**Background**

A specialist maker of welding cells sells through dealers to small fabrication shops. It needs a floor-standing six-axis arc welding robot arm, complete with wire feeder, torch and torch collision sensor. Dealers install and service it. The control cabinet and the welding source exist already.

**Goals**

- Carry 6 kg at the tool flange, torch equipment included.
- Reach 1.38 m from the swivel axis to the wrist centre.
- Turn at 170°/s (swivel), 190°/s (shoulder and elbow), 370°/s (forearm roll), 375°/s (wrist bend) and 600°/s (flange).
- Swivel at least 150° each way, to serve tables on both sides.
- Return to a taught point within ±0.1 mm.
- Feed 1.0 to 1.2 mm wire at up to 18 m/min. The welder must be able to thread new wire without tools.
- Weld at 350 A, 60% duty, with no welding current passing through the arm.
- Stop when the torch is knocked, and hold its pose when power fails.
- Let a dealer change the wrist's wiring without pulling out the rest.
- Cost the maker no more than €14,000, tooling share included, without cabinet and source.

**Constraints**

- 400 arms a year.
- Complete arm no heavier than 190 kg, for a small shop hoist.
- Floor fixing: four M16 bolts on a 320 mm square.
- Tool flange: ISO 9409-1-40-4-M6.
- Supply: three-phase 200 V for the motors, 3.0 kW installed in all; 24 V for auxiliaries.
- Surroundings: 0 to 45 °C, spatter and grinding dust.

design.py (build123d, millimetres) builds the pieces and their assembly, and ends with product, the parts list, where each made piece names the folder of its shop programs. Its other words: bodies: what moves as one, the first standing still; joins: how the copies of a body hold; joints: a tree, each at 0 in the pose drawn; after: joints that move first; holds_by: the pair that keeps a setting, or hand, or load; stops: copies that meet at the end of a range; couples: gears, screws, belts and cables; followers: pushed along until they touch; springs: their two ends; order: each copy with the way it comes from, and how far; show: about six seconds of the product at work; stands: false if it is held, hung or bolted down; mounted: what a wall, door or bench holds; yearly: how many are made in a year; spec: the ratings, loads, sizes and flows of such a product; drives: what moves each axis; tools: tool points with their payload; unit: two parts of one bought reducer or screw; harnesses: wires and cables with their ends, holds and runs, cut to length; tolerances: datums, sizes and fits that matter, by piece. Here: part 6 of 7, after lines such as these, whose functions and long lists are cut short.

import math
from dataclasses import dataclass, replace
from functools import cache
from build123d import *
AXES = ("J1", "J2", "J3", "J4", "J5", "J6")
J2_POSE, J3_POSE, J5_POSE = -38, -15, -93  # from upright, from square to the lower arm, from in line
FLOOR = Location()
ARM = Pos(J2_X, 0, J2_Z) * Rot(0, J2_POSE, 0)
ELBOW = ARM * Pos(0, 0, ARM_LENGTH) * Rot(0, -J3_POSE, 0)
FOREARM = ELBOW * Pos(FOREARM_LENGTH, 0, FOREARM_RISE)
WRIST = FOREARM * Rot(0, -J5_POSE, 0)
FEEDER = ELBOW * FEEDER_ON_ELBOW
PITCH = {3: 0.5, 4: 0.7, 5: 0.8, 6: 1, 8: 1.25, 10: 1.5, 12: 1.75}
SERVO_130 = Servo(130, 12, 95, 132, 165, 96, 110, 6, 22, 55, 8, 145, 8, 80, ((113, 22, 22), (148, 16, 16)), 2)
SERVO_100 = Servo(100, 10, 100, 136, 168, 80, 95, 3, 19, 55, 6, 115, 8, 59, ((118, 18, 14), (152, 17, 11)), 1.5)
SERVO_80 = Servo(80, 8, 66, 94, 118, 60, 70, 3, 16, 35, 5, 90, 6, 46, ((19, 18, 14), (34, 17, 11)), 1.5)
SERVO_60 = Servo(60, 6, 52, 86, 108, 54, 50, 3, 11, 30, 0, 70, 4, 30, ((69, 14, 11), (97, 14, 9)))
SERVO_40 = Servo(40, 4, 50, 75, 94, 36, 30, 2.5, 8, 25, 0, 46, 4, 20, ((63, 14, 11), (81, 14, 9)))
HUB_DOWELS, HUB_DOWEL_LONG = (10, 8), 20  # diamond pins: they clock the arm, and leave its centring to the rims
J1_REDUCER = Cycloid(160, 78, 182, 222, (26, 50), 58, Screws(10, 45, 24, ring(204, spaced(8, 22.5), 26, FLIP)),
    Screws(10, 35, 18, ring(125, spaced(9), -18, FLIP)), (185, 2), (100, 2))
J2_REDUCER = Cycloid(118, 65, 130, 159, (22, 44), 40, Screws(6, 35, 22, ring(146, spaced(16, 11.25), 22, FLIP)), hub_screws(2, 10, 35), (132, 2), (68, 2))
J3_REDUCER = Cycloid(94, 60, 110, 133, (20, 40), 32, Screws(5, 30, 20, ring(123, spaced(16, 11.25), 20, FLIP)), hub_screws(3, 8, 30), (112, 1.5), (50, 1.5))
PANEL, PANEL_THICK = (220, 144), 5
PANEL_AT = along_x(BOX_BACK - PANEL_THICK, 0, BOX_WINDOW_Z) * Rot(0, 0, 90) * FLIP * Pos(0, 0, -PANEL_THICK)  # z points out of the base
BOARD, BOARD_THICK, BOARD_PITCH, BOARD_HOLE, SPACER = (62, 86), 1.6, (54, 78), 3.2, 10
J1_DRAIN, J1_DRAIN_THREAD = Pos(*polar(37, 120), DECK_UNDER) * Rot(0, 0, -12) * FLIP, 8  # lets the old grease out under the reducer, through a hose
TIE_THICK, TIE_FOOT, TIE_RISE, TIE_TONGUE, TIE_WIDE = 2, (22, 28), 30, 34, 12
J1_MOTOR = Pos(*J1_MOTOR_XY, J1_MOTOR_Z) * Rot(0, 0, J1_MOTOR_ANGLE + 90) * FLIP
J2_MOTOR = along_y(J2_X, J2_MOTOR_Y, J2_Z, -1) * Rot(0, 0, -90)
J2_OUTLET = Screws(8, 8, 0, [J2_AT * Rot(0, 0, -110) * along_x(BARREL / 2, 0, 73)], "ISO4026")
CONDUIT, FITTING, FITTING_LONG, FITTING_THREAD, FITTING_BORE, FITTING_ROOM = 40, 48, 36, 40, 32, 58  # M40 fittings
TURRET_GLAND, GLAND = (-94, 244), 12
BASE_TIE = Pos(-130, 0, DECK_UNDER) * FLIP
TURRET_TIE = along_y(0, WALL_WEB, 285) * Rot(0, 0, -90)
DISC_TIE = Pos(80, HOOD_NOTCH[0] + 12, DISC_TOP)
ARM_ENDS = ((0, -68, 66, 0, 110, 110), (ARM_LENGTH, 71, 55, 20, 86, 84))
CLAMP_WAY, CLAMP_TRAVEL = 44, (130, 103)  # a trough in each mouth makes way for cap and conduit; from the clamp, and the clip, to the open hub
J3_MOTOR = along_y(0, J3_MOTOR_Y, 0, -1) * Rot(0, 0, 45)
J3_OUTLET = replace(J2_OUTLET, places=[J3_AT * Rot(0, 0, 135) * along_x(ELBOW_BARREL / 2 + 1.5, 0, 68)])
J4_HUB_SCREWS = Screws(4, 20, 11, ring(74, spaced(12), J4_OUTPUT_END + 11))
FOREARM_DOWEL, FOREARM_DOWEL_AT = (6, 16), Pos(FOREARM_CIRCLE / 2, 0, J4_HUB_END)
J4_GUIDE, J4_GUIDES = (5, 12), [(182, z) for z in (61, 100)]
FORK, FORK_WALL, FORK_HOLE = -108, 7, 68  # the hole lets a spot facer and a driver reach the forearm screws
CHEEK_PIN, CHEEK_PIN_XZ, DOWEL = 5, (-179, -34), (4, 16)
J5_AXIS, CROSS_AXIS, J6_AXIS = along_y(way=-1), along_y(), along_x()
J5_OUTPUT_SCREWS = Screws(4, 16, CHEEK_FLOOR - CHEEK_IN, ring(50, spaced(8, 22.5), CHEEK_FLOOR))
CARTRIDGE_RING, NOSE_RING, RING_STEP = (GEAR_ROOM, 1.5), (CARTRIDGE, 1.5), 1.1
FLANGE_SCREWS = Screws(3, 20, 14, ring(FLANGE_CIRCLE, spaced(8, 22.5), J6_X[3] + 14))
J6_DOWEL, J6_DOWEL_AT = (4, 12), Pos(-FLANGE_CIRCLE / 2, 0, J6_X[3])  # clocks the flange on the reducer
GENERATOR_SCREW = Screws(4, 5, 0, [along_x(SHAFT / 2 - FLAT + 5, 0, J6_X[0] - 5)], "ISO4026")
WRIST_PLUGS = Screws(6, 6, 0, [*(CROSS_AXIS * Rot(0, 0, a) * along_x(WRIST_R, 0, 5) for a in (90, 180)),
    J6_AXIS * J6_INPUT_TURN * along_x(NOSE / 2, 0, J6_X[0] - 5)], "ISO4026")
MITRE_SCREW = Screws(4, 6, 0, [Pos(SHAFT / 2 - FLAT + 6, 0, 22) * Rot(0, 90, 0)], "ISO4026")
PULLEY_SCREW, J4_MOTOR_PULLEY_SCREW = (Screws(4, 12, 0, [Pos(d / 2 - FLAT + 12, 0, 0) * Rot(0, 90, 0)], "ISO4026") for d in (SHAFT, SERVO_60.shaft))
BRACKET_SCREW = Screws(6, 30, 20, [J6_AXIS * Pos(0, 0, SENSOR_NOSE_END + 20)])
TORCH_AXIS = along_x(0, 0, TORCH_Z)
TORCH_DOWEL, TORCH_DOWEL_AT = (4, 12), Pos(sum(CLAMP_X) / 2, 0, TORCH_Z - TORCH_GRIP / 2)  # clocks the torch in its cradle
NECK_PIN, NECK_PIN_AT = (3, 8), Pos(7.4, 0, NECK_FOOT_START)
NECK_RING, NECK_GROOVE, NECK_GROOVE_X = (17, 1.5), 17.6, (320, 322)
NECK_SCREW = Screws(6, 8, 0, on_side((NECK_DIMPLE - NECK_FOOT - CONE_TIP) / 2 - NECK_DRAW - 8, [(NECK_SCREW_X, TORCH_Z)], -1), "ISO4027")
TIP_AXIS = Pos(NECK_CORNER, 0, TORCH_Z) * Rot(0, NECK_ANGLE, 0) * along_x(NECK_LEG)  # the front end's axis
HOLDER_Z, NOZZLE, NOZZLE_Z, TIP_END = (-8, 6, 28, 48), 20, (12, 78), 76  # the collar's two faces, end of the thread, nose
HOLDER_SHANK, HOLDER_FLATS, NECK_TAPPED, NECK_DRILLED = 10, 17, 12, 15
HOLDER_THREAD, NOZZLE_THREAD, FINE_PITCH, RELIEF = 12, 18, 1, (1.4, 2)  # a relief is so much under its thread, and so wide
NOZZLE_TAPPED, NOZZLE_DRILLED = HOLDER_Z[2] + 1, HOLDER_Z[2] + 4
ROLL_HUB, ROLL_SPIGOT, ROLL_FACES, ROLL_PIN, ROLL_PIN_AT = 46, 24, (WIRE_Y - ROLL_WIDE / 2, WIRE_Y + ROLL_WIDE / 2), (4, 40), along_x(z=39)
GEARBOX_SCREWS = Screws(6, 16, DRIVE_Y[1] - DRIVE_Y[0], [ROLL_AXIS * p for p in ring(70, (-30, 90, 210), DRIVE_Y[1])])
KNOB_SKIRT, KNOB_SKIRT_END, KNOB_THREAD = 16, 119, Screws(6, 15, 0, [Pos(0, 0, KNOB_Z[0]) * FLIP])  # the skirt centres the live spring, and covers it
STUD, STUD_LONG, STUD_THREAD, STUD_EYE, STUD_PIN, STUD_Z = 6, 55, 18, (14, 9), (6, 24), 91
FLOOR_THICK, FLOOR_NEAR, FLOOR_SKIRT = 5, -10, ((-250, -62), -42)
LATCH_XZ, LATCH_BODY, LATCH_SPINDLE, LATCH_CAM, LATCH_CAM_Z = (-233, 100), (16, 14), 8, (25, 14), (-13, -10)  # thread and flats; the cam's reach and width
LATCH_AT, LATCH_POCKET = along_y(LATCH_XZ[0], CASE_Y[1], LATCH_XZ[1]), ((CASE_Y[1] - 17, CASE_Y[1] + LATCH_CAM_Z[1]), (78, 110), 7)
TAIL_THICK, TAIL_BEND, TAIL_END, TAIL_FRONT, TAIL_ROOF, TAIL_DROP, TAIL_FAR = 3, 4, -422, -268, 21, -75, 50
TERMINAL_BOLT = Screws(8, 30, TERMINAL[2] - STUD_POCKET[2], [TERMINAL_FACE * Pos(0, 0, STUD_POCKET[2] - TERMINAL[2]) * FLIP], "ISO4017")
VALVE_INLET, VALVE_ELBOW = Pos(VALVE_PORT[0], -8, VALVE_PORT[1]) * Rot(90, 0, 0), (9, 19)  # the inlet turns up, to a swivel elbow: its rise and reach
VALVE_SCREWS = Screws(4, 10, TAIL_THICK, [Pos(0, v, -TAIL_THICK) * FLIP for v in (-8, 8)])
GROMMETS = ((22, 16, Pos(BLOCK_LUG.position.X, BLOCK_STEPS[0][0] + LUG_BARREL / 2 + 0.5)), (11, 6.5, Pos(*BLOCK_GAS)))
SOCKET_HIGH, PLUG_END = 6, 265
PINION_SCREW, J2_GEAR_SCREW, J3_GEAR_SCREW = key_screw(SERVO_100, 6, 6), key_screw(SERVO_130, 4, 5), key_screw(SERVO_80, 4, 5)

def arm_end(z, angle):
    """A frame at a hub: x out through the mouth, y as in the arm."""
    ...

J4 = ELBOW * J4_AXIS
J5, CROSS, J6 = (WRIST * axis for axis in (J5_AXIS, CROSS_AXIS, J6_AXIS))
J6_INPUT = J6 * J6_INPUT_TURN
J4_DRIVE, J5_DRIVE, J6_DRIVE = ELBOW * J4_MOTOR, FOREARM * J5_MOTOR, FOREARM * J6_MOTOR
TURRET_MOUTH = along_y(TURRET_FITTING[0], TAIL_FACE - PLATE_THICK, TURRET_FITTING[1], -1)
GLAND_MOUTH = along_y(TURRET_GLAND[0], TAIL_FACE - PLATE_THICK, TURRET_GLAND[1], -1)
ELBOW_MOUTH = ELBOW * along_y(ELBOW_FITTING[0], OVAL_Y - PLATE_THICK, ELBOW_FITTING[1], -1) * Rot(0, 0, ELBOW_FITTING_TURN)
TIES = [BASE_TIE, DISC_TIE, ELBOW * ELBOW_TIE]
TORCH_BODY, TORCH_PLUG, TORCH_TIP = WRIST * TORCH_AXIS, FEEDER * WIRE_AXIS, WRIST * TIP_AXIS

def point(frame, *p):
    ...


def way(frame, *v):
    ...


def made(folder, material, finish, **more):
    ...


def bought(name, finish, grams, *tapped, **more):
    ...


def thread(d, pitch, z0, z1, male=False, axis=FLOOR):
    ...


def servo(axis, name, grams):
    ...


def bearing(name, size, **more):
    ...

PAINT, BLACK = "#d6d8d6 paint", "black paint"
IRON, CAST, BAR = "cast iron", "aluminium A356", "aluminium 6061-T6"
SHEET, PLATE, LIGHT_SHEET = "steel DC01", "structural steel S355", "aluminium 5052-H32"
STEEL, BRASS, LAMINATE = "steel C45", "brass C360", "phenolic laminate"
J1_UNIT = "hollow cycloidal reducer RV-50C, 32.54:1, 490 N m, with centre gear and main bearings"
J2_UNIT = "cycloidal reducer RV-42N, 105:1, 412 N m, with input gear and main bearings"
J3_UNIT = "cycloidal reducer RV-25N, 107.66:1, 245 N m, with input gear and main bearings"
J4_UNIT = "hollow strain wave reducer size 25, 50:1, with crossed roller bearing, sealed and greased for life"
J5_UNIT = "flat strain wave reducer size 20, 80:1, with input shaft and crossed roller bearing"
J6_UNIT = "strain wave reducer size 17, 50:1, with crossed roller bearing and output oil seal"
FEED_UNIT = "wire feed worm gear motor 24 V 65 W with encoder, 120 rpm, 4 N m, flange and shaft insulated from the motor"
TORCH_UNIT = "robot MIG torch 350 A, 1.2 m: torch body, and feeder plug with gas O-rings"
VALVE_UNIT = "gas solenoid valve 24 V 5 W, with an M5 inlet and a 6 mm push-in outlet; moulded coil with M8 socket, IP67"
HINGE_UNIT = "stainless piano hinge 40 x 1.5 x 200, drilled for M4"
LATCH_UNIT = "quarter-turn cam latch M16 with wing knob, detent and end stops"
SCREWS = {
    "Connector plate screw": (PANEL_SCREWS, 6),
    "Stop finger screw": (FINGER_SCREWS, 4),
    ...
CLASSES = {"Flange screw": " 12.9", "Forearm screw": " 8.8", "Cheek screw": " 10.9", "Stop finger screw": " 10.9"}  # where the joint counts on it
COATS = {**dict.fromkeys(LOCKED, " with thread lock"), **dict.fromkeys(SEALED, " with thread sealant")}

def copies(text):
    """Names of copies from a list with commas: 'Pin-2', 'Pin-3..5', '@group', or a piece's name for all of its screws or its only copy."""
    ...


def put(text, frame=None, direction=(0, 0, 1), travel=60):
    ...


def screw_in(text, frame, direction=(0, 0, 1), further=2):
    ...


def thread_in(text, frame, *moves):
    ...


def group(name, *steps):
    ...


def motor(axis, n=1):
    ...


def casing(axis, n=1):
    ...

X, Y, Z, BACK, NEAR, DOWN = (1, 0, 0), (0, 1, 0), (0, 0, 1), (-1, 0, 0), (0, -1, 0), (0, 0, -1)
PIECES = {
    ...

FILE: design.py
    "Stop pin": made("stop_pin", "alloy steel 42CrMo4", "blackened steel"),
    "Stop cap": made("stop_cap", "TPU", "#e6dcae plastic"),
    "Stop pad": made("stop_pad", "TPU", "#e6dcae plastic"),
    "Pad clip": made("pad_clip", SHEET, PAINT),
    "Turret hood": made("turret_hood", CAST, PAINT),
    "Turret conduit plate": made("turret_plate", SHEET, PAINT),
    "Lower arm": made("lower_arm", CAST, PAINT),
    "J2 load plate": made("j2_load_plate", PLATE, PAINT),
    "J3 load plate": made("j3_load_plate", PLATE, PAINT),
    "Conduit clamp": made("conduit_clamp", BAR, "aluminium"),
    "Clamp cap": made("clamp_cap", BAR, "aluminium"),
    "Lead clip": made("lead_clip", BAR, "aluminium"),
    "Elbow housing": made("elbow", CAST, PAINT),
    "Elbow conduit plate": made("elbow_plate", LIGHT_SHEET, PAINT),
    "Elbow cover": made("elbow_cover", LIGHT_SHEET, PAINT),
    "J3 motor cover": made("j3_motor_cover", CAST, PAINT),
    "J4 motor bracket": made("j4_motor_bracket", PLATE, "zinc steel"),
    "J4 pulley": made("j4_pulley", BAR, "aluminium"),
    "J4 housing": made("j4_housing", BAR, PAINT),
    "J4 hub": made("j4_hub", STEEL, "blackened steel"),
    "J4 cable tube": made("j4_cable_tube", "acetal (POM)", "white plastic"),
    "Forearm": made("forearm", CAST, PAINT),
    "Far cheek": made("far_cheek", BAR, PAINT),
    "Motor plate": made("motor_plate", PLATE, "zinc steel"),
    "Wrist pulley": made("wrist_pulley", BAR, "aluminium"),
    "Near belt cover": made("near_cover", CAST, PAINT),
    "Far belt cover": made("far_cover", CAST, PAINT),
    "Near gasket": made("near_gasket", "rubber NBR", "black rubber"),

    "Far gasket": made("far_gasket", "rubber NBR", "black rubber"),
    "Wrist body": made("wrist_body", CAST, PAINT),
    "Bearing cartridge": made("cartridge", STEEL, "blackened steel"),
    "Shaft spacer": made("shaft_spacer", "free-cutting steel 11SMnPb30", "steel"),
    "Cross shaft": made("cross_shaft", "alloy steel 42CrMo4", "steel"),
    "J6 shaft": made("j6_shaft", "alloy steel 42CrMo4", "steel"),
    "Nose cap": made("nose_cap", BAR, PAINT),
    "Tool flange": made("tool_flange", STEEL, "nickel"),
    "Insulating disc": made("insulating_disc", LAMINATE, "#3a2018 plastic"),
    "Sensor adapter": made("sensor_adapter", BAR, "aluminium"),
    "Torch bracket": made("torch_bracket", BAR, "aluminium"),
    "Torch clamp": made("torch_clamp", BAR, "aluminium"),
    "Torch neck": made("torch_neck", "copper", "copper", threads=thread(HOLDER_THREAD, FINE_PITCH, HOLDER_Z[0], HOLDER_Z[0] - NECK_TAPPED, axis=TIP_AXIS)),
    "Neck foot": made("neck_foot", BRASS, "brass"),
    "Tip holder": made("tip_holder", BRASS, "brass", threads=thread(HOLDER_THREAD, FINE_PITCH, HOLDER_Z[2], HOLDER_Z[1] + RELIEF[1], True)
        + thread(HOLDER_THREAD, FINE_PITCH, HOLDER_Z[0] - HOLDER_SHANK, HOLDER_Z[0] - RELIEF[1], True)),
    "Gas nozzle": made("gas_nozzle", "copper", "nickel", threads=thread(NOZZLE_THREAD, FINE_PITCH, NOZZLE_Z[0], NOZZLE_TAPPED)),
    "Feeder isolator": made("feeder_isolator", LAMINATE, "black plastic"),
    "Feeder bracket": made("feeder_bracket", PLATE, BLACK),
    "Feeder stay": made("feeder_stay", PLATE, BLACK),
    "Feeder floor": made("feeder_floor", LIGHT_SHEET, BLACK),
    "Feeder tail": made("feeder_tail", LIGHT_SHEET, "dark grey paint"),
    "Feeder front plate": made("feeder_front", LAMINATE, "black plastic"),
    "Feeder back plate": made("feeder_back", LAMINATE, "black plastic"),
    "Drive plate": made("drive_plate", BAR, "aluminium"),
    "Feeder cover": made("feeder_cover", LIGHT_SHEET, PAINT),
    "Feeder door": made("feeder_door", LIGHT_SHEET, PAINT),
    "Feed roll": made("feed_roll", STEEL, "steel"),
    "Roll hub": made("roll_hub", LAMINATE, "#3a2018 plastic"),
    "Pressure arm": made("pressure_arm", LAMINATE, "#3a2018 plastic"),
    "Pressure shoe": made("pressure_shoe", "acetal (POM)", "black plastic"),
    "Pivot pin": made("pivot_pin", STEEL, "blackened steel"),
    "Pressure roll pin": made("roll_pin", STEEL, "blackened steel"),
    "Pressure spring": made("pressure_spring", "spring steel", "steel"),
    "Power block": made("power_block", BRASS, "brass"),
    "Inlet guide": made("inlet_guide", "acetal (POM)", "black plastic"),
    "Guide tube": made("guide_tube", "brass C260", "brass"),
    "Outlet guide": made("outlet_guide", BRASS, "brass"),
    "Terminal block": made("terminal_block", LAMINATE, "#d0404c plastic"),
    **servo("J1", "AC servo motor 200 V 1 kW, 3.2 N m, 5000 rpm, 100 frame, 24 V brake 7.8 N m, 17-bit absolute encoder, oil seal", (2500, 900, 200, 1000)),
    **servo("J2", "AC servo motor 200 V 1 kW, 4.8 N m, 3500 rpm, 130 frame, 24 V brake 9.8 N m, 17-bit absolute encoder, oil seal", (3500, 1400, 250, 1550)),
    **servo("J3", "AC servo motor 200 V 600 W, 1.9 N m, 4500 rpm, 80 frame, 24 V brake 2.5 N m, 17-bit absolute encoder, oil seal", (1500, 600, 120, 580)),
    **servo("J4", "AC servo motor 200 V 200 W, 0.64 N m, 6000 rpm, 60 frame, 24 V brake 1.3 N m, 17-bit absolute encoder", (600, 400, 80, 220)),
    **servo("Wrist", "AC servo motor 200 V 100 W, 0.32 N m, 6000 rpm, 40 frame, 24 V brake 0.32 N m, 17-bit absolute encoder", (330, 170, 50, 110)),
    "J1 reducer carrier": bought(J1_UNIT, "steel", 8200, J1_REDUCER.carrier_screws),
    "J1 reducer case": bought(J1_UNIT, "steel", 5000),
    "J1 centre gear": bought(J1_UNIT, "steel", 2400),
    "J2 reducer carrier": bought(J2_UNIT, "steel", 4400, J2_REDUCER.carrier_screws),
    "J2 reducer case": bought(J2_UNIT, "steel", 1900),
    "J2 input gear": bought(J2_UNIT, "steel", 330, replace(J2_GEAR_SCREW, grip=0.3).threads(4.4)),
    "J3 reducer carrier": bought(J3_UNIT, "steel", 2500, J3_REDUCER.carrier_screws),
    "J3 reducer case": bought(J3_UNIT, "steel", 1300),
    "J3 input gear": bought(J3_UNIT, "steel", 180, replace(J3_GEAR_SCREW, grip=0.3).threads(4.4)),
    "J4 reducer case": bought(J4_UNIT, "steel", 900),
    "J4 reducer output": bought(J4_UNIT, "steel", 750, J4_HUB_SCREWS),
    "J4 wave generator": bought(J4_UNIT, "steel", 400),
    "J5 reducer case": bought(J5_UNIT, "steel", 270),
    "J5 reducer output": bought(J5_UNIT, "steel", 430, J5_OUTPUT_SCREWS),
    "J5 wave generator": bought(J5_UNIT, "steel", 110),
    "J6 reducer case": bought(J6_UNIT, "steel", 300),
    "J6 reducer output": bought(J6_UNIT, "steel", 290, FLANGE_SCREWS),
    "J6 wave generator": bought(J6_UNIT, "steel", 90, replace(GENERATOR_SCREW, grip=-0.2).threads(5.2)),
    **{f"J{n} {face} O-ring": {"bought": "ORING {}x{}".format(*size), "material": "rubber NBR"} for n, r in enumerate((J1_REDUCER, J2_REDUCER, J3_REDUCER), 1)
        for face, size in (("case", r.case_ring), ("carrier", r.carrier_ring))},
    **{f"J{n} motor O-ring": {"bought": f"ORING {s.pilot}x{s.cord}", "material": "rubber NBR"} for n, s in enumerate((SERVO_100, SERVO_130, SERVO_80), 1)},
    "Neck O-ring": {"bought": "ORING {}x{}".format(*NECK_RING), "material": "rubber FKM"},
    "Cartridge O-ring": {"bought": "ORING {}x{}".format(*CARTRIDGE_RING), "material": "rubber NBR"},
    "J6 case O-ring": {"bought": "ORING {}x{}".format(*NOSE_RING), "material": "rubber NBR"},
    "Cross shaft seal": bought("radial shaft seal 11x17x4 NBR", "black rubber", 1, material="rubber NBR"),
    "J1 lip seal": bought("radial shaft seal 50x68x8 NBR", "black rubber", 22, material="rubber NBR"),
    "J4 lip seal": bought("radial shaft seal 90x110x8 NBR", "black rubber", 45, material="rubber NBR"),
    "J5 lip seal": bought("radial shaft seal 70x90x5 NBR", "black rubber", 20, material="rubber NBR"),
    **bearing("J1 gear bearing", "ball bearing 6812, 60x78x10", finish="steel", grams=52),
    **bearing("J5 bearing", "ball bearing 6805-2RS, 25x37x7", finish="steel", grams=11),
    **bearing("Shaft bearing", "ball bearing 698-2RS, 8x19x6", finish="steel", grams=3.6),
    **bearing("Pressure roll", "BEARING 6200"),
    "Mitre gear": bought("hardened mitre gear module 1.5, 20 teeth", "blackened steel", 50, replace(MITRE_SCREW, grip=-1.5).threads(7)),
    "Motor pulley": bought("timing pulley T5, 24 teeth, two flanges", "aluminium", 45, replace(PULLEY_SCREW, grip=-1).threads(12.5)),
    "J4 motor pulley": bought("timing pulley T5, 24 teeth, two flanges, bore 11", "aluminium", 43, replace(J4_MOTOR_PULLEY_SCREW, grip=0.4).threads(11)),
    "J4 belt": bought("timing belt 10 T5-280", "black rubber", 7, material="rubber"),
    "J5 belt": bought("timing belt 10 T5-510", "black rubber", 12, material="rubber"),
    "J6 belt": bought("timing belt 10 T5-400", "black rubber", 10, material="rubber"),
    "Panel connector": bought("heavy-duty panel connector size 10B, 42 crimp contacts 10 A 250 V", "grey paint", 180),
    "Gas inlet": bought("bulkhead gas coupling M12 with 6 mm push-in", "chrome", 28, thread(GLAND, 1.5, TAIL_THICK, -8, True)),
    "Grease outlet": bought("bulkhead coupling M12 with 8 mm push-in and screw cap", "chrome", 36, thread(GLAND, 1.5, PANEL_THICK, -8, True)),
    "Drain fitting": bought("push-in swivel elbow M8 for 8 mm hose, with thread sealant", "nickel", 14, thread(J1_DRAIN_THREAD, PITCH[8], 0, -5, True)),
    "Lock nut": bought("lock nut M12x1.5", "nickel", 3, thread(GLAND, 1.5, 0, -4)),
    "Board spacer": bought("hexagon spacer M3x10", "brass", 2, thread(3, 0.5, 0, SPACER)),
    "Conduit fitting": bought("straight conduit fitting M40 for 40 mm corrugated conduit", "black plastic", 40, thread(FITTING_THREAD, 1.5, 0, -12, True),
        material="PA6"),
    "Angled fitting": bought("45 degree conduit fitting M40 for 40 mm corrugated conduit", "black plastic", 45, thread(FITTING_THREAD, 1.5, 0, -12, True),
        material="PA6"),
    "Fitting nut": bought("lock nut M40x1.5", "black plastic", 8, thread(FITTING_THREAD, 1.5, 0, -6), material="PA6"),
    "Cable gland": {"bought": "GLAND M12", "finish": "nickel"},
    "Blanking plug": bought(f"rubber blanking plug for a {FORK_HOLE} mm hole", "#c8cac8 plastic", 17, material="rubber EPDM"),
    "Hatch plug": bought("rubber blanking plug for a 40 mm hole", "#c8cac8 plastic", 7, material="rubber EPDM"),
    **{f"J{n} dowel": bought(f"hardened diamond locating pin {d}x{HUB_DOWEL_LONG}, shank m6", "steel", grams)
        for n, d, grams in zip((2, 3), HUB_DOWELS, (10, 6))},
    "Torch dowel": {"bought": "ISO2338 {}x{}".format(*TORCH_DOWEL)},
    "Neck pin": {"bought": "ISO2338 {}x{}".format(*NECK_PIN)},
    "J6 dowel": {"bought": "ISO2338 {}x{}".format(*J6_DOWEL)},
    "J4 guide pin": {"bought": "ISO2338 {}x{}".format(*J4_GUIDE)},
    "J4 bracket washer": {"bought": "ISO7089 M4"},
    "Forearm dowel": {"bought": "ISO2338 {}x{}".format(*FOREARM_DOWEL)},
    "Forearm washer": {"bought": "ISO7089 M6 300 HV"},
    "Cheek dowel": bought(f"hardened diamond locating pin {CHEEK_PIN}x{HUB_DOWEL_LONG}, shank m6", "steel", 2.7),
    "Bracket dowel": {"bought": "ISO2338 4x16"},
    "Flange dowel": bought("insulating glass-epoxy dowel pin 6x32", "green plastic", 1.7, material="FR4"),
    "Locking nut": {"bought": "ISO7040 M6"},
    "Inlet guide nut": {"bought": "ISO4035 M10"},
    "Earth washer": {"bought": "ISO7089 M5"},
    "Earth lock washer": bought("serrated lock washer DIN 6798 A 5.3", "zinc steel", 0.3),
    "Stop cap washer": {"bought": "ISO7089 M5"},
    "Feeder bracket washer": {"bought": "ISO7089 M6"},
    "Stay washer": {"bought": "ISO7089 M8"},
    "Stay nut": {"bought": "ISO4032 M8"},
    "Stay locking nut": {"bought": "ISO7040 M8"},
    "Stay foot": bought("push-on rubber end cap for a 5 x 4 flat", "black rubber", 0.1, material="rubber EPDM"),
    "Insulating bush": bought("insulating shoulder bush for M6, glass-filled", "black plastic", 0.6, material="PA6-GF30"),
    "Terminal washer": {"bought": "ISO7089 M8", "finish": "brass"},
    "Terminal thin nut": {"bought": "ISO4035 M8 brass", "finish": "brass"},
    "Terminal nut": {"bought": "ISO4032 M8 brass", "finish": "brass"},
    "Cable lug": bought("tinned copper crimp lug 95 mm2, M8", "zinc steel", 40, material="copper"),
    "Spring washer": bought("conical spring washer DIN 6796 for M8", "zinc steel", 3),
    "Collision sensor": bought("torch collision sensor, sprung, with normally closed switch 24 V and insulating bushes", "#77787a paint", 620,
        BRACKET_SCREW.on(J6_AXIS.inverse())),
    "Torch body": bought(TORCH_UNIT, "black plastic", 480, replace(NECK_SCREW.on(TORCH_AXIS.inverse()), grip=0.8).threads(4.9)),
    "Torch plug": bought(TORCH_UNIT, "black plastic", 520),
    "Neck sleeve": bought("silicone heat-shrink sleeve for a 16 mm tube", "black rubber", 5, material="silicone"),
    "Neck liner": bought("spiral neck liner with nipple, for wire of 1.0 to 1.2 mm", "steel", 11, material="spring steel", flexible=True),
    "Nozzle insulator": bought("MIG nozzle insulator, glass-mica for 500 C, M12x1 and M18x1", "#b9b4a4 plastic", 9,
        thread(HOLDER_THREAD, FINE_PITCH, *HOLDER_Z[1:3]), thread(NOZZLE_THREAD, FINE_PITCH, HOLDER_Z[2], NOZZLE_Z[0] + RELIEF[1], True), material="ceramic"),
    "Spatter guard": bought("ceramic spatter guard ring for a MIG nozzle", "white plastic", 1.4, material="ceramic"),
    "Contact tip": bought("contact tip M6 for 1.2 mm wire", "copper", 10, thread(6, 1, HOLDER_Z[3], HOLDER_Z[3] - 8, True)),
    "Feed gearbox": bought(FEED_UNIT, "aluminium", 650, GEARBOX_SCREWS),
    "Feed motor": bought(FEED_UNIT, BLACK, 1300),
    "Feed shaft": bought(FEED_UNIT, "steel", 150),
    "Pressure knob": bought("fluted thumb knob with brass insert M6", "black plastic", 12, KNOB_THREAD),
    "Pressure stud": bought(f"eye bolt DIN 444 M{STUD}x{STUD_LONG}", "zinc steel", 18, thread(STUD, PITCH[STUD], STUD_LONG, STUD_LONG - STUD_THREAD, True)),
    "Tensioner pin": {"bought": "ISO2338 {}x{}".format(*STUD_PIN)},
    "Roll hub pin": {"bought": "ISO2338 {}x{}".format(*ROLL_PIN)},
    "Hinge floor leaf": bought(HINGE_UNIT, "stainless steel", 52),
    "Hinge door leaf": bought(HINGE_UNIT, "stainless steel", 48),
    "Hinge nut": {"bought": "ISO10511 M4"},
    "Latch housing": bought(LATCH_UNIT, "chrome", 13, thread(LATCH_BODY[0], 1, LATCH_CAM_Z[1] + 0.1, 0, True, LATCH_AT)),
    "Latch nut": bought(LATCH_UNIT, "zinc steel", 4.5, thread(LATCH_BODY[0], 1, 0, -4)),
    "Latch wing": bought(LATCH_UNIT, "chrome", 20),
    "Latch cam": bought(LATCH_UNIT, "zinc steel", 9),
    **{f"{name} grommet": bought(f"rubber grommet for a {size} mm hole in {FLOOR_THICK} mm sheet, bore {inside}", "black rubber", grams, material="rubber EPDM")
        for name, (size, inside, _), grams in zip(("Lead", "Hose"), GROMMETS, (2, 0.8))},
    "Terminal cap": bought("double-ended rubber terminal hood for an M8 nut and two 95 mm2 lugs", "black rubber", 24, material="rubber EPDM"),
    "Gas valve": bought(VALVE_UNIT, "brass", 110, VALVE_SCREWS, thread(5, PITCH[5], 0, -5, axis=VALVE_INLET)),
    "Valve coil": bought(VALVE_UNIT, "black plastic", 80),
    "Valve elbow": bought("push-in swivel elbow M5 for 6 mm hose, with sealing ring", "chrome", 9, thread(5, PITCH[5], 0, -4, True)),
    "Gas push-in fitting": bought("push-in fitting M5 for 6 mm hose", "nickel", 6, thread(5, 0.8, 0, -5, True)),
    **{name: {"bought": f"{s.standard} M{s.m}x{s.length}" + CLASSES.get(name, "") + COATS.get(name, ""),
        "finish": "blackened steel" if s.standard == "ISO4762" else "zinc steel"} for name, (s, _) in SCREWS.items()},
    "Neck set screw": bought("cone point set screw M6x8 with thread lock", "zinc steel", 1.1, thread(NECK_SCREW.m, PITCH[6], 0, -5.7, True)),
    "Terminal bolt": {"bought": f"ISO4017 M{TERMINAL_BOLT.m}x{TERMINAL_BOLT.length} brass", "finish": "brass"},
}

BODIES = {
    "base": "Base",
    "turret": f"Turret, J1 grease plug, J1 reducer case, J1 case O-ring, J1 case screw, J1 gear bearing outer ring, J1 lip seal, {casing('J1')}, "
        "J1 motor O-ring, J1 motor screw, Stop cap, Stop cap washer, Stop cap screw, Stop pad-1..2, Pad clip-1..2, Pad clip screw, Turret hood, Hood screw, "
        "Hood side screw, Turret conduit plate, Turret plate screw, Conduit fitting-1, Fitting nut-1, Cable gland, Lock nut-1, Tie bracket-2, "
        f"Tie bracket screw-3..4, Loom post, Loom post screw, J2 reducer case, J2 case O-ring, J2 case screw, {casing('J2')}, J2 motor O-ring, "
        "J2 motor screw, Outlet plug-1",
    "lower arm": "Lower arm, J2 reducer carrier, J2 carrier O-ring, J2 carrier screw, J2 load plate-1..3, J2 dowel, J3 reducer carrier, J3 carrier O-ring, "
        "J3 carrier screw, J3 load plate-1..3, J3 dowel, Grease plug, Conduit clamp, Clamp cap, Clamp cap screw, Lead clip, Clamp screw, Clamp locating screw, "
        "Stop buffer, Stop pin",
    "elbow": f"Elbow housing, J3 reducer case, J3 case O-ring, J3 case screw, {casing('J3')}, J3 motor O-ring, J3 motor screw, Elbow plug screw, "
        "Outlet plug-2, Elbow conduit plate, Elbow plate screw, Angled fitting, Fitting nut-2, Elbow cover, Elbow cover screw, J3 motor cover, "
        f"J3 cover screw, Tie bracket-3, Tie bracket screw-5..6, {casing('J4')}, J4 motor screw, J4 motor bracket, J4 bracket screw, J4 belt, J4 housing, "
        "J4 bracket washer-1..2, J4 guide pin-1..2, "
        "J4 reducer case, J4 case screw, J4 lip seal, Feeder isolator, Insulating bush-1..4, Feeder bracket washer-1..4, Feeder bracket, "
        "Feeder stay, Stay foot-1..2, Stay bolt, Stay washer, Stay nut, Stay locking nut, Feeder tail, Valve coil, Valve elbow, "
        "Feeder bracket screw, Feeder floor, Feeder screw, Locking nut-1..5, Feeder front plate, "
        "Feeder back plate, Floor screw, Drive plate, Drive plate screw, Drive plate plug screw, Feeder cover, Feeder cover screw, Feed gearbox, "
        "Hinge floor leaf, Hinge floor screw, Lead grommet, Hose grommet, Terminal cap, "
        "Feed motor, Gearbox screw, Pivot pin, Tensioner pin, Power block, Power block screw, Power block bolt, Gas push-in fitting, "
        "Inlet guide, Inlet guide nut, Guide tube, Outlet guide, Outlet guide set screw, Torch plug, Torch plug screw, Power pin set screw, Terminal block, "
        "Terminal block screw, Terminal bolt, Terminal washer-1..2, Terminal thin nut, Terminal nut, Spring washer-1..2, Gas valve, Valve screw, Gas inlet, "
        "Cable lug-1..2, Lock nut-2",
    "forearm": "Forearm, J4 reducer output, J4 hub, J4 hub screw, J4 cable tube, Forearm screw, Forearm washer-1..8, Forearm dowel, Blanking plug, Hatch plug, "
        f"Far cheek, Cheek screw, Cheek dowel, J5 bearing outer ring, {casing('Wrist')}, {casing('Wrist', 2)}, Wrist motor screw, Motor plate-1..2, "
        "Motor plate screw, J5 belt, J6 belt, Near belt cover, Far belt cover, Near gasket, Far gasket, Belt cover screw, J5 reducer output, J5 output screw",
    "wrist": "Wrist body, J5 reducer case, J5 case screw, J5 lip seal, Wrist plug, J5 bearing inner ring, Bearing cartridge-1..2, Cartridge screw, "
        "Cartridge O-ring-1..2, Cross shaft seal, Shaft bearing outer ring-1..4, J6 reducer case, J6 case O-ring, Nose cap, J6 case screw",
    "flange": "Tool flange, J6 reducer output, Flange screw, J6 dowel, Flange dowel, Insulating disc, Sensor adapter, Collision sensor, Sensor screw, Bracket dowel, "
        "Torch bracket, Bracket screw, Torch dowel, Torch clamp, Torch clamp screw, Torch body, Neck set screw, Torch neck, Neck foot, Neck pin, Neck O-ring, "
        "Neck sleeve, Neck liner, Tip holder, Nozzle insulator, Spatter guard, Contact tip, Gas nozzle",
    "J1 centre gear": "J1 centre gear, J1 gear bearing inner ring",
    "J1 rotor": "J1 motor rotor, J1 pinion, Pinion set screw",
    "J2 rotor": "J2 motor rotor, J2 input gear, Input gear set screw-1",
    "J3 rotor": "J3 motor rotor, J3 input gear, Input gear set screw-2",
    "J4 input": "J4 wave generator, J4 pulley, J4 pulley set screw",
    "J4 rotor": "J4 motor rotor, J4 motor pulley, J4 motor pulley screw",
    "J5 input": "J5 wave generator, Wrist pulley-1, Pulley set screw-3",
    "J5 rotor": "Wrist motor rotor-1, Motor pulley-1, Pulley set screw-1",
    "J6 input": "J6 wave generator, Generator set screw, J6 shaft, Mitre gear-2, Mitre set screw-2, Shaft bearing inner ring-3..4, Shaft spacer-2",
    "J6 cross shaft": "Cross shaft, Mitre gear-1, Mitre set screw-1, Shaft bearing inner ring-1..2, Shaft spacer-1, Wrist pulley-2, Pulley set screw-4",
    "J6 rotor": "Wrist motor rotor-2, Motor pulley-2, Pulley set screw-2",
    "feed roll": "Feed shaft, Roll hub, Roll hub pin, Feed roll, Roll screw",
    "feeder door": "Feeder door, Hinge door leaf, Hinge door screw, Hinge nut-1..3, Latch housing, Latch nut",
    "door latch": "Latch wing, Latch cam",
    "tensioner": "Pressure stud, Pressure spring, Pressure knob",
    "pressure shoe": "Pressure shoe",
    "pressure arm": "Pressure arm, Pressure roll pin, Pressure roll inner ring",
    "pressure roll": "Pressure roll outer ring",
}

JOINS = [
    ("J1 cable tube, Base", "press"), ("J1 tube liner, J1 cable tube", "press"), ("J1 lip seal, Turret", "press"),
    ("J1 gear bearing inner ring, J1 centre gear", "press"), ("J1 gear bearing outer ring, Turret", "glue"),
    ("Stop pad-1, Turret", "glue"), ("Stop pad-2, Turret", "glue"), ("Stop pin, Lower arm", "press"),
    ("J2 dowel, Lower arm", "press"), ("J3 dowel, Lower arm", "press"),
    ("J4 guide pin-1, Elbow housing", "press"), ("J4 guide pin-2, Elbow housing", "press"),
    ("J4 lip seal, J4 housing", "press"), ("J4 cable tube, J4 hub", "press"), ("Blanking plug, Forearm", "press"), ("Hatch plug, Forearm", "press"),
    ("Forearm dowel, J4 hub", "press"), ("Cheek dowel, Forearm", "press"), ("J5 lip seal, Wrist body", "press"),
    ("Cross shaft seal, Bearing cartridge-1", "press"), ("J5 bearing outer ring, Far cheek", "press"), ("J5 bearing inner ring, Bearing cartridge-1", "press"),
    *((f"Shaft bearing outer ring-{n}, Bearing cartridge-{(n + 1) // 2}", "glue") for n in (1, 2, 3, 4)),
    *((f"Shaft bearing inner ring-{n}, {'Cross shaft' if n < 3 else 'J6 shaft'}", "press") for n in (1, 2, 3, 4)),
    ("J6 dowel, Tool flange", "press"), ("Flange dowel, Tool flange", "press"),
    ("Bracket dowel, Torch bracket", "press"), ("Torch dowel, Torch bracket", "press"),
    ("Torch body, Torch clamp", "clamp"), ("Neck pin, Neck foot", "press"),
    ("Neck foot, Torch neck", "solder"),  # a silver braze by torch, at the neck's cool end; a furnace would leave the whole neck soft
    ("Pivot pin, Drive plate", "press"), ("Pressure roll pin, Pressure arm", "press"), ("Pressure roll inner ring, Pressure roll pin", "press"),
    ("Roll hub pin, Roll hub", "press"), ("Tensioner pin, Power block", "press"), ("Guide tube, Inlet guide", "press"),
    ("Lead grommet, Feeder floor", "press"), ("Hose grommet, Feeder floor", "press"), ("Terminal cap, Terminal nut", "press"),
    ("Stay foot-1, Feeder stay", "press"), ("Stay foot-2, Feeder stay", "press"),
]


def wrist_drive(n, drive):
    """A wrist motor on its plate, with its pulley."""
    return group(f"J{n + 4} drive", put(motor("Wrist", n)), put(f"Motor plate-{n}", drive, Z, 30),
        screw_in(f"Wrist motor screw-{4 * n - 3}..{4 * n}", drive, DOWN), put(f"Motor pulley-{n}", drive, Z, 25), screw_in(f"Pulley set screw-{n}", drive, X))


def mitre_unit(name, n, shaft, cartridge, axis):
    """A mitre gear on its shaft, in its cartridge. Each bearing is pressed by its inner ring, and slides into the cartridge."""
    rings = [f"Shaft bearing inner ring-{k}, Shaft bearing outer ring-{k}" for k in (2 * n - 1, 2 * n)]
    return group(name, put(shaft), put(rings[0], axis, Z, 60), put(f"Shaft spacer-{n}", axis, Z, 55), put(cartridge, axis, Z, 60),
        put(rings[1], axis, Z, 40), put(f"Mitre gear-{n}", axis, DOWN, 20), screw_in(f"Mitre set screw-{n}", axis, X))


def through_mouth(text, n, aside):
    """Slid in along the lower arm's outer wall, from its open hub."""
    return thread_in(text, ARM * arm_end(*ARM_ENDS[n][:2]), (CLAMP_TRAVEL[n], 0, aside), (0, -60, 0))


ORDER = [
    # Base and J1
    put("Base"),
    put("Stop finger", FLOOR, X, 20), screw_in("Stop finger screw", FLOOR, X),
    put("J1 cable tube", FLOOR, Z, 130), put("J1 tube liner", FLOOR, Z, 165),
    put("Drain fitting", FLOOR, DOWN, 70),
    put("Tie bracket-1", FLOOR, DOWN, 70), screw_in("Tie bracket screw-1..2", BASE_TIE),
    group("centre gear", put("J1 centre gear"), put("J1 gear bearing inner ring, J1 gear bearing outer ring", FLOOR, Z, 15)),
    group(
        "J1 reducer",
        put("J1 reducer case, J1 reducer carrier"),
        put("J1 case O-ring", FLOOR, Z, 70),
        put("J1 carrier O-ring", FLOOR, DOWN, 10),
        put("@centre gear", FLOOR, Z, 45),
    ),
    group(
        "turret",
        put("Turret"),
        put("J1 lip seal", FLOOR, DOWN, 80),
        put("@J1 reducer", FLOOR, DOWN, 70), screw_in("J1 case screw", FLOOR, DOWN),
        put("Stop cap", FLOOR, DOWN, 30), put("Stop cap washer", FLOOR, DOWN, 5), screw_in("Stop cap screw", FLOOR, DOWN),
    ),
    put("@turret", FLOOR, Z, 150), screw_in("J1 carrier screw", FLOOR, DOWN), screw_in("J1 grease plug", FLOOR),
    put("Loom post", FLOOR, Y, 20), screw_in("Loom post screw", TURRET_TIE),
    put("Tie bracket-2", FLOOR, Z, 20), screw_in("Tie bracket screw-3..4", DISC_TIE),
    group("J1 drive", put(motor("J1")), put("J1 motor O-ring", J1_MOTOR, Z, 60), put("J1 pinion", J1_MOTOR, Z, 55), screw_in("Pinion set screw", J1_MOTOR, X)),
    put("@J1 drive", FLOOR, Z, 80), screw_in("J1 motor screw", FLOOR),
    # J2 and the lower arm
    put("Stop pad-1..2", FLOOR, NEAR, 35),
    put("Pad clip-1..2", FLOOR, NEAR, 20), screw_in("Pad clip screw", FLOOR, NEAR),
    group("J2 reducer", put("J2 reducer case, J2 reducer carrier"), put("J2 case O-ring", FLOOR, Y, 30), put("J2 carrier O-ring", FLOOR, NEAR, 10)),
    put("@J2 reducer", FLOOR, NEAR, 70), screw_in("J2 case screw", FLOOR, NEAR),
    group("J2 drive", put(motor("J2")), put("J2 motor O-ring", J2_MOTOR, Z, 60), put("J2 input gear", J2_MOTOR, Z, 55),
        screw_in("Input gear set screw-1", J2_MOTOR, X)),
    put("@J2 drive", FLOOR, Y, 120), screw_in("J2 motor screw", FLOOR, Y), screw_in("Outlet plug-1", J2_OUTLET.places[0]),
    group(
        "turret conduit plate",
        put("Turret conduit plate"),
        put("Conduit fitting-1", TURRET_MOUTH, Z, 15),
        put("Fitting nut-1", TURRET_MOUTH, DOWN, 12),
        put("Cable gland", GLAND_MOUTH, Z, 10),
        put("Lock nut-1", GLAND_MOUTH, DOWN, 10),
    ),
    put("@turret conduit plate", FLOOR, NEAR, 20), screw_in("Turret plate screw", FLOOR, NEAR),
    group(
        "lower arm",
        put("Lower arm"),
        put("Stop buffer", ARM, Y, 20), put("Stop pin", ARM, Y, 70), put("J2 dowel, J3 dowel", ARM, Y, 15),
    ),
    put("@lower arm", FLOOR, NEAR, 60), put("J2 load plate-1..3", FLOOR, NEAR, 10), screw_in("J2 carrier screw-1..6", FLOOR, NEAR),
    # Elbow, with J3 and J4
    group("J3 reducer", put("J3 reducer case, J3 reducer carrier"), put("J3 case O-ring", FLOOR, Y, 30), put("J3 carrier O-ring", FLOOR, NEAR, 10)),
    group("J3 drive", put(motor("J3")), put("J3 motor O-ring", FLOOR, NEAR, 40), put("J3 input gear", FLOOR, NEAR, 40),
        screw_in("Input gear set screw-2", ELBOW * J3_MOTOR, X)),
    group(
        "J4 unit",
        put("J4 housing"),
        put("J4 reducer case, J4 reducer output, J4 wave generator", J4, Z, 75),
        put("J4 pulley", J4, DOWN, 20), screw_in("J4 pulley set screw", J4, X),
    ),
    group("J4 drive", put(motor("J4")), put("J4 motor bracket", J4_DRIVE, Z, 35), screw_in("J4 motor screw", J4_DRIVE, DOWN),
        put("J4 motor pulley", J4_DRIVE, Z, 25), screw_in("J4 motor pulley screw", J4_DRIVE, X)),
    group(
        "elbow conduit plate",
        put("Elbow conduit plate"),
        put("Angled fitting", ELBOW_MOUTH, Z, 15),
        put("Fitting nut-2", ELBOW_MOUTH, DOWN, 12),
    ),
    group(
        "elbow",
        put("Elbow housing"),
        put("@J3 reducer", FLOOR, NEAR, 65), screw_in("J3 case screw", FLOOR, NEAR),
        put("@J3 drive", FLOOR, Y, 135), screw_in("J3 motor screw", FLOOR, Y), screw_in("Elbow plug screw", FLOOR, NEAR),
        screw_in("Outlet plug-2", ELBOW * J3_OUTLET.places[0]),
        thread_in("Tie bracket-3", ELBOW, (0, 10, 0), (45, 0, -3), (0, 100, 0)), screw_in("Tie bracket screw-5..6", FLOOR, Y, 100),
        put("J4 guide pin-1..2", FLOOR, Y, 10),
        thread_in("@J4 drive", ELBOW, (0, 7, 0), (-3, 0, 6), (0, 110, 0)),
        put("@J4 unit", J4, Z, 50), screw_in("J4 case screw", J4),
        {"put": ["J4 belt-1"], "in_place": "threaded"}, put("J4 bracket washer-1..2", FLOOR, Y, 5), screw_in("J4 bracket screw", FLOOR, Y),
        group("J4 hub", put("J4 hub"), put("Forearm dowel", J4, Z, 12)), put("@J4 hub", J4, Z, 20), screw_in("J4 hub screw", J4),
        put("J4 lip seal", J4, Z, 20),
        put("J4 cable tube", J4, Z, 115),
        put("@elbow conduit plate", FLOOR, NEAR, 20), screw_in("Elbow plate screw", FLOOR, NEAR),
    ),
    put("@elbow", FLOOR, Y, 60), put("J3 load plate-1..3", FLOOR, NEAR, 10), screw_in("J3 carrier screw-1..3, J3 carrier screw-7..9", FLOOR, NEAR),
    # The arm's loom is drawn in here with its clamp and its clip; the hub screws that stand in their way follow
    group("conduit clamp", put("Conduit clamp"), put("Clamp cap", ARM, Y, 25), screw_in("Clamp cap screw", ARM, Y)),
    through_mouth("@conduit clamp", 0, 0), through_mouth("Lead clip", 1, 16),
    screw_in("J2 carrier screw-7..9", FLOOR, NEAR), screw_in("J3 carrier screw-4..6", FLOOR, NEAR),
    screw_in("Clamp screw", ARM, NEAR), screw_in("Clamp locating screw", ARM, NEAR), screw_in("Grease plug", FLOOR, NEAR),
    # Forearm and wrist
    put("Forearm", J4, Z, 20), put("Forearm washer-1..8", J4, Z, 5), screw_in("Forearm screw", J4),
    put("Blanking plug", J4, Z, 15),
    put("Cheek dowel", FLOOR, Y, 12),
    group("sealed cartridge", put("Bearing cartridge-1"), put("Cross shaft seal", CROSS, DOWN, 15)),
    mitre_unit("cross shaft", 1, "Cross shaft", "@sealed cartridge", CROSS),
    mitre_unit("J6 shaft", 2, "J6 shaft", "Bearing cartridge-2", J6_INPUT),
    group(
        "wrist",
        put("Wrist body"),
        put("Cartridge O-ring-1", CROSS, Z, 15), put("@cross shaft", CROSS, Z, 35), screw_in("Cartridge screw-1..4", CROSS),
        put("Cartridge O-ring-2", J6, Z, 45), put("@J6 shaft", J6, Z, 80), screw_in("Cartridge screw-5..8", J6),
        put("J5 reducer case, J5 reducer output, J5 wave generator", J5, Z, 25), screw_in("J5 case screw", J5), put("J5 lip seal", J5, Z, 35),
        put("J6 case O-ring", J6, Z, 5), put("J6 reducer case, J6 reducer output, J6 wave generator", J6, Z, 30),
        put("Nose cap", J6, Z, 30), screw_in("J6 case screw", J6),
        screw_in("Generator set screw", J6_INPUT, X, 40), *(screw_in(f"Wrist plug-{n}", WRIST * place) for n, place in enumerate(WRIST_PLUGS.places, 1)),
        group("tool flange", put("Tool flange"), put("J6 dowel", J6, DOWN, 10)),
        put("@tool flange", J6, Z, 10), screw_in("Flange screw", J6),
        put("Flange dowel", J6, Z, 10),
    ),
    put("@wrist", FLOOR, Y, 60), screw_in("J5 output screw", FLOOR, NEAR),
    wrist_drive(1, J5_DRIVE),
    put("@J5 drive", FLOOR, NEAR, 110), screw_in("Motor plate screw-1..3", FLOOR, NEAR),
    group("far cheek", put("Far cheek"), put("J5 bearing inner ring, J5 bearing outer ring", FLOOR, NEAR, 10)),
    put("@far cheek", FLOOR, Y, 40), screw_in("Cheek screw", FLOOR, Y),
    wrist_drive(2, J6_DRIVE),
    put("@J6 drive", FLOOR, Y, 110), screw_in("Motor plate screw-4..6", FLOOR, Y),
    put("Wrist pulley-1", J5, Z, 20), screw_in("Pulley set screw-3", J5, X),
    put("Wrist pulley-2", CROSS, Z, 20), screw_in("Pulley set screw-4", CROSS, X),
    {"put": ["J5 belt-1", "J6 belt-1"], "in_place": "threaded"},
    # Collision sensor and torch
    put("Insulating disc", J6, Z, 20),
    put("Sensor adapter", J6, Z, 20),
    put("Collision sensor", J6, Z, 20), screw_in("Sensor screw", J6),
    group("torch bracket", put("Torch bracket"), put("Bracket dowel", J6, DOWN, 10), put("Torch dowel", WRIST, Z, 25)),
    put("@torch bracket", J6, Z, 15), screw_in("Bracket screw", J6),
    group(
        "torch neck",
        put("Torch neck"),
        put("Neck foot", J6, DOWN, 12), put("Neck pin", J6, DOWN, 8),
        {"put": ["Neck sleeve-1"], "along": "Torch neck-1"},
        put("Neck O-ring", J6, DOWN, 20),
        put("Tip holder", TORCH_TIP, Z, 12),
        {"put": ["Neck liner-1"], "in_place": "threaded"},
        put("Nozzle insulator", TORCH_TIP, Z, 45), put("Spatter guard", TORCH_TIP, Z, 25),
        put("Contact tip", TORCH_TIP, Z, 10),
        put("Gas nozzle", TORCH_TIP, Z, 70),
    ),
    put("Torch body", WRIST, Z, 40),
    put("Torch clamp", WRIST, Z, 30), screw_in("Torch clamp screw", WRIST),
    put("@torch neck", J6, Z, 40), screw_in("Neck set screw", FLOOR, NEAR),
    # Wire feeder
    group("feeder stay", put("Feeder stay"), put("Stay foot-1..2", ELBOW, DOWN, 5)),

    group("feeder bracket", put("Feeder bracket"), put("Stay washer", FLOOR, NEAR, 5), screw_in("Stay bolt", FLOOR, NEAR), put("Stay nut", FLOOR, Y, 22),
        put("@feeder stay", FLOOR, Y, 15), put("Stay locking nut", FLOOR, Y, 10)),
    put("Feeder isolator", ELBOW, Z, 10), put("@feeder bracket", ELBOW, Z, 40),
    put("Insulating bush-1..4", ELBOW, Z, 10), put("Feeder bracket washer-1..4", ELBOW, Z, 5), screw_in("Feeder bracket screw", ELBOW),
    group("terminal", put("Terminal block"), screw_in("Terminal bolt", FLOOR, Y, 12), put("Terminal washer-1", FLOOR, NEAR, 25),
        put("Terminal thin nut", FLOOR, NEAR, 25)),
    group("gas valve", put("Gas valve, Valve coil"), put("Valve elbow", FEEDER, Z, 8)),
    group(
        "feeder tail",
        put("Feeder tail"),
        put("@gas valve", FEEDER, X, 20), screw_in("Valve screw", FEEDER, BACK),
        put("Gas inlet", FEEDER, BACK, 25), put("Lock nut-2", FEEDER, X, 20),
        put("@terminal", FLOOR, NEAR, 20), screw_in("Terminal block screw", FLOOR, NEAR), put("Locking nut-4..5", FLOOR, Y, 10),
    ),
    group("pressure roll", put("Pressure roll pin"), put("Pressure roll inner ring, Pressure roll outer ring", FLOOR, NEAR, 30)),
    group("pressure arm", put("Pressure arm"), put("@pressure roll", FLOOR, Y, 20)),
    group("inlet guide", put("Inlet guide"), put("Guide tube", FEEDER, X, 25)),
    group("power block", put("Power block"), put("Outlet guide", FEEDER, BACK, 32), screw_in("Outlet guide set screw", FLOOR, Y, 4),
        put("Gas push-in fitting", FEEDER, DOWN, 8), put("Pressure stud", FEEDER, Z, 20), put("Tensioner pin", FEEDER, BACK, 26),
        put("Pressure shoe", FEEDER, Z, 50)),
    group(
        "feeder",
        put("Drive plate"), screw_in("Drive plate plug screw", FLOOR, NEAR),
        put("Feeder front plate", FEEDER, X, 20), screw_in("Drive plate screw-1..2", FEEDER, X, 8),
        put("Feeder back plate", FEEDER, BACK, 20), screw_in("Drive plate screw-3..4", FEEDER, BACK, 8),
        put("@inlet guide", FEEDER, BACK, 115), put("Inlet guide nut", FEEDER, X, 105),
        put("Feeder cover", FEEDER, Z, 130), screw_in("Feeder cover screw", FLOOR, NEAR),
        put("Feed gearbox, Feed motor, Feed shaft", FLOOR, NEAR, 50), screw_in("Gearbox screw", FLOOR, Y, 65),
        put("Roll hub", FLOOR, Y, 60), put("Roll hub pin", FEEDER, DOWN, 70), put("Feed roll", FLOOR, Y, 50), screw_in("Roll screw", FLOOR, Y),
        put("@pressure arm", FLOOR, Y, 65),
        put("Pivot pin", FLOOR, Y, 75),
        put("@power block", FLOOR, Y, 65), screw_in("Power block screw", FEEDER, X, 8),
        put("Feeder floor", FEEDER, DOWN, 45), screw_in("Floor screw", FEEDER, DOWN),
        put("Lead grommet, Hose grommet", FEEDER, Z, 10),
        put("Cable lug-2", FLOOR, Y, 5), put("Spring washer-2", FLOOR, Y, 20), screw_in("Power block bolt", FLOOR, Y),
    ),
    put("@feeder", FEEDER, Z, 90), put("@feeder tail", FLOOR, NEAR, 80), screw_in("Feeder screw", FLOOR, NEAR), put("Locking nut-1..3", FLOOR, Y, 10),
    put("Torch plug", FEEDER, X, 45), screw_in("Torch plug screw", FEEDER, X), screw_in("Power pin set screw", FLOOR, Y),
    put("Cable lug-1", FLOOR, NEAR, 20), put("Terminal washer-2", FLOOR, NEAR, 20), put("Spring washer-1", FLOOR, NEAR, 20), put("Terminal nut", FLOOR, NEAR, 15),
    # Connectors and batteries
    group(
        "connector plate",
        put("Connector plate"),
        put("Panel connector-1..2", PANEL_AT, Z, 20), screw_in("Socket screw", PANEL_AT),
        put("Earth lock washer", PANEL_AT, DOWN, 10), put("Earth washer", PANEL_AT, DOWN, 10), screw_in("Earth screw", PANEL_AT, DOWN),
        put("Grease outlet", PANEL_AT, Z, 25), put("Lock nut-3", PANEL_AT, DOWN, 20),
    ),
    put("@connector plate", PANEL_AT, Z, 30), screw_in("Connector plate screw", PANEL_AT),
    group(
        "battery",
        put("Battery cover"),
        put("Board spacer-1..4", PANEL_AT, DOWN, 10), screw_in("Spacer screw", PANEL_AT),
        put("Battery board", PANEL_AT, DOWN, 10), screw_in("Board screw", PANEL_AT, DOWN),
    ),
    put("@battery", PANEL_AT, Z, 45), screw_in("Battery cover screw", PANEL_AT),
    # Covers, after the wiring
    put("Terminal cap", FLOOR, NEAR, 40),
    group(
        "feeder door",
        put("Feeder door"),
        put("Latch housing, Latch wing", FLOOR, Y, 15), put("Latch nut", FLOOR, NEAR, 15), put("Latch cam", FLOOR, NEAR, 5),
        put("Hinge floor leaf, Hinge door leaf", FLOOR, Y, 25), screw_in("Hinge door screw", FLOOR, Y), put("Hinge nut-1..3", FLOOR, NEAR, 10),
    ),
    thread_in("@feeder door", FEEDER, (6, 0, 0), (0, 80, 0)), screw_in("Hinge floor screw", FEEDER, DOWN),
    put("Pressure spring", FEEDER, Z, 55),
    put("Pressure knob", FEEDER, Z, 30),
    put("Hatch plug", FOREARM, Z, 10),
    put("Near gasket", FLOOR, NEAR, 25), put("Near belt cover", FLOOR, NEAR, 25), screw_in("Belt cover screw-1..6", FLOOR, NEAR),
    put("Far gasket", FLOOR, Y, 25), put("Far belt cover", FLOOR, Y, 25), screw_in("Belt cover screw-7..12", FLOOR, Y),
    put("Elbow cover", FLOOR, Y, 70), screw_in("Elbow cover screw", FLOOR, Y),
    put("J3 motor cover", FLOOR, Y, 70), screw_in("J3 cover screw", FLOOR, Y, 60),
    put("Turret hood", FLOOR, Z, 200), screw_in("Hood screw", FLOOR), screw_in("Hood side screw", FLOOR, NEAR),
]

# The weld program: two seams of 500 mm on a frame, one each side of the robot. Taught angles of J1 to J6 for the right seam; the left one is its mirror image.
POSE = (0, J2_POSE, J3_POSE, 0, J5_POSE, 0)
APPROACH, RETRACT = (-107.6, 16.9, -0.7, 15.7, -61.6, -22.5), (-83.5, 12.9, -5.7, 9.6, -55.6, 3.5)
SEAM_POINTS = [(-107.6, 18.2, -6.6, 17, -54.8, -24.9), (-100.1, 15.2, -10.5, 15.5, -52, -17), (-91.5, 13.8, -12.2, 13.2, -49.8, -7.5),
    (-83.5, 14.3, -11.5, 10.6, -48.4, 1.9)]
FEED_STEP = 150  # turn of the feed roll from one point of a seam to the next


def move(angles, seconds, hand=1, feed=None):
    turned = {axis: round(sign * angle - pose, 1) for axis, sign, angle, pose in zip(AXES, (hand, 1, 1, hand, 1, hand), angles, POSE)}
    return {"move": turned, "seconds": seconds} if feed is None else {"move": {**turned, "wire feed": feed}, "seconds": seconds, "steady": True}


def weld(hand, swing, fed):
    seam = [move(angles, 0.4, hand, fed + FEED_STEP * n) for n, angles in enumerate(SEAM_POINTS[1:], 1)]
    return [move(APPROACH, swing, hand), move(SEAM_POINTS[0], 0.2, hand), *seam, move(RETRACT, 0.2, hand)]


SHOW = [*weld(1, 1.1, 0), *weld(-1, 1.8, FEED_STEP * (len(SEAM_POINTS) - 1)), move(POSE, 0.9)]

# ================================================================ wiring
# Supplies, all from the cabinet, where the stop buttons cut the amplifiers and drop the brakes:
#   3 x 200 V from one servo amplifier for each axis: J1 and J2 5.6 A, J3 3.4 A, J4 1.6 A, J5 and J6 1 A; connector X1
#   24 V from the brake relays: 0.8 A for J1 and J2, 0.4 A for J3, 0.3 A for J4 to J6; connector X1
#   5 V, 0.1 A and an RS-485 pair from each amplifier to its encoder, in one cable whose screen joins their two FG pins; connector X2
#   24 V from the welding source's feeder card: feed motor 3.5 A, gas valve 0.2 A, 5 V and the pulses of the feeder's encoder in a screened cable; connector X2
#   24 V, 20 mA of the stop circuit through the collision sensor; connector X2
# 3.6 V from the battery board keeps the encoders' turn counts; each cell has its diode and its resettable fuse.
# Welding current, 350 A at 60% duty or 270 A without end, comes from the welding source to the terminal block; the feeder is insulated from the arm.
# J5 and J6 have a loom of their own, which plugs in inside the elbow: the forearm comes off, and the J4 belt is changed, without unthreading the rest.
MOTOR_WIRES = {"J1": ("AWG16", 5.6, "AWG22", 0.8), "J2": ("AWG16", 5.6, "AWG22", 0.8), "J3": ("AWG20", 3.4, "AWG24", 0.4), "J4": ("AWG22", 1.6, "AWG26", 0.3),
    "J5": ("AWG22", 1, "AWG26", 0.3), "J6": ("AWG22", 1, "AWG26", 0.3)}
# Each motor: its place, its size, its piece, and its two plugs, which are of different kinds
MOTORS = {
    "J1": (J1_MOTOR, SERVO_100, "J1 motor {}", "Mini-Fit 2x3", "Micro-Fit 2x4"),
    "J2": (J2_MOTOR, SERVO_130, "J2 motor {}", "M17 7", "M12 8"),
    "J3": (ELBOW * J3_MOTOR, SERVO_80, "J3 motor {}", "Mini-Fit 2x3", "Micro-Fit 2x4"),
    "J4": (J4_DRIVE, SERVO_60, "J4 motor {}", "Micro-Fit 2x3", "DF11 8"),
    "J5": (J5_DRIVE, SERVO_40, "Wrist motor {}-1", "Micro-Fit 2x3", "DF11 8"),
    "J6": (J6_DRIVE, SERVO_40, "Wrist motor {}-2", "Micro-Fit 2x3", "DF11 8"),
}
ARM_AXES, WRIST_AXES = AXES[:4], AXES[4:]
POWER_PINS, ENCODER_CORES = 6, (("5V", "red", 0.1), ("0V", "black", 0.1), ("SD+", "blue", 0.03), ("SD-", "white", 0.03), ("FG", "screen", 0))
BATTERY_WIRES = (("{}_BAT", "pink"), ("GND", "violet"))
ENCODER_PINS = len(ENCODER_CORES) + len(BATTERY_WIRES)
# A three-pole M8 plug (IEC 61076-2-104) has the contacts 1, 3 and 4: a coil lies on 1 and 3, a switch on 1 and 4
FEEDER_WIRES = [("FEED+", "feed motor.1", "AWG20 flex red", 3.5), ("FEED-", "feed motor.2", "AWG20 flex black", 3.5),
    ("VALVE+", "valve.1", "AWG26 flex brown", 0.2), ("VALVE-", "valve.3", "AWG26 flex blue", 0.2),
    ("STOP_A", "torch plug.1", "AWG26 flex black", 0.02), ("STOP_B", "torch plug.4", "AWG26 flex black", 0.02)]
FEEDER_CORES = (("FEED_5V", "red", 0.05), ("FEED_0V", "black", 0.05), ("FEED_A", "white", 0.01), ("FEED_FG", "screen", 0))
FEEDER_PIN = len(ENCODER_CORES) * len(AXES) + 1  # the feeder's first on X2
FEED_MOTOR_WIRES = [(net, to.rpartition(".")[2], size, amps) for net, to, size, amps in FEEDER_WIRES if to.startswith("feed motor")]
FEEDER_ENCODER = {"kind": "3x0.14 screened PTFE robot cable, twisted, with a drain wire", "d": 3.8, "from": "X2", "to": "feed motor",
    "cores": [[net, str(FEEDER_PIN + len(FEEDER_WIRES) + n), str(3 + n), colour, amps] for n, (net, colour, amps) in enumerate(FEEDER_CORES)]}
ENCODER_EXITS = {"J4": DOWN, "J5": Z, "J6": Z}  # in the motor's frame: here the bared cores are turned right behind the plug


def end(on, by, frame, at, out, row=None, **more):
    return {"on": copies(on)[0], "by": by, "at": point(frame, *at), "out": way(frame, *out), **({"row": way(frame, *row)} if row else {}), **more}


def feeder_end(on, place):
    return end(on, "M8 3", place, (0, 0, SOCKET_HIGH), Z, X, fitted_in_place=True, after="Torch plug screw-1", keyed="marker sleeve")


def motor_plug(hand, other):
    """One side of the sealed plug pair under the feeder's floor."""
    return {"body": "elbow", "by": "push-pull 6", "at": point(FEEDER, *MOTOR_PLUG), "out": way(FEEDER, hand, 0, 0), "mates": f"{other}.feed motor"}


def hold(frame, at, along, **how):
    return {**how, "at": point(frame, *at), "along": way(frame, *along)}


def tied(n, bundle):
    return hold(TIES[n - 1], (TIE_FOOT[0] / 2 + TIE_TONGUE / 2 + 5, 0, TIE_RISE + TIE_THICK + bundle / 2 + 0.3), X, tie=f"Tie bracket-{n}")


def via(frame, *points):
    return [point(frame, *p) for p in points]


def run(cover, *stations):
    return {"via": [p for s in stations for p in (s if isinstance(s, list) else [s])], **({"cover": cover} if cover else {})}


def motor_ends(axis, **more):
    frame, s, piece, *plugs = MOTORS[axis]
    for (behind, *_), name, plug in zip(s.sockets, ("power", "encoder"), plugs):
        part = "stator" if behind < s.stator else "brake" if behind < s.brake else "encoder"
        turned = {"exit": way(frame, *ENCODER_EXITS[axis])} if name == "encoder" and axis in ENCODER_EXITS else {}
        yield f"{axis} {name}", end(piece.format(part), plug, frame, (s.mouth, 0, -behind), X, Y, keyed="marker sleeve", **turned, **more)


def at_base(axis):
    """Where an axis's power, encoder and battery wires end: for each the plug, and the number of the pins before them."""
    n = AXES.index(axis)
    return ("X1", POWER_PINS * n), ("X2", len(ENCODER_CORES) * n), ("battery", len(BATTERY_WIRES) * n)


def at_elbow(axis):
    n = WRIST_AXES.index(axis)
    return ("wrist power", POWER_PINS * n), ("wrist signal", ENCODER_PINS * n), ("wrist signal", ENCODER_PINS * n + len(ENCODER_CORES))


def at_motor(axis):
    return (f"{axis} power", 0), (f"{axis} encoder", 0), (f"{axis} encoder", len(ENCODER_CORES))
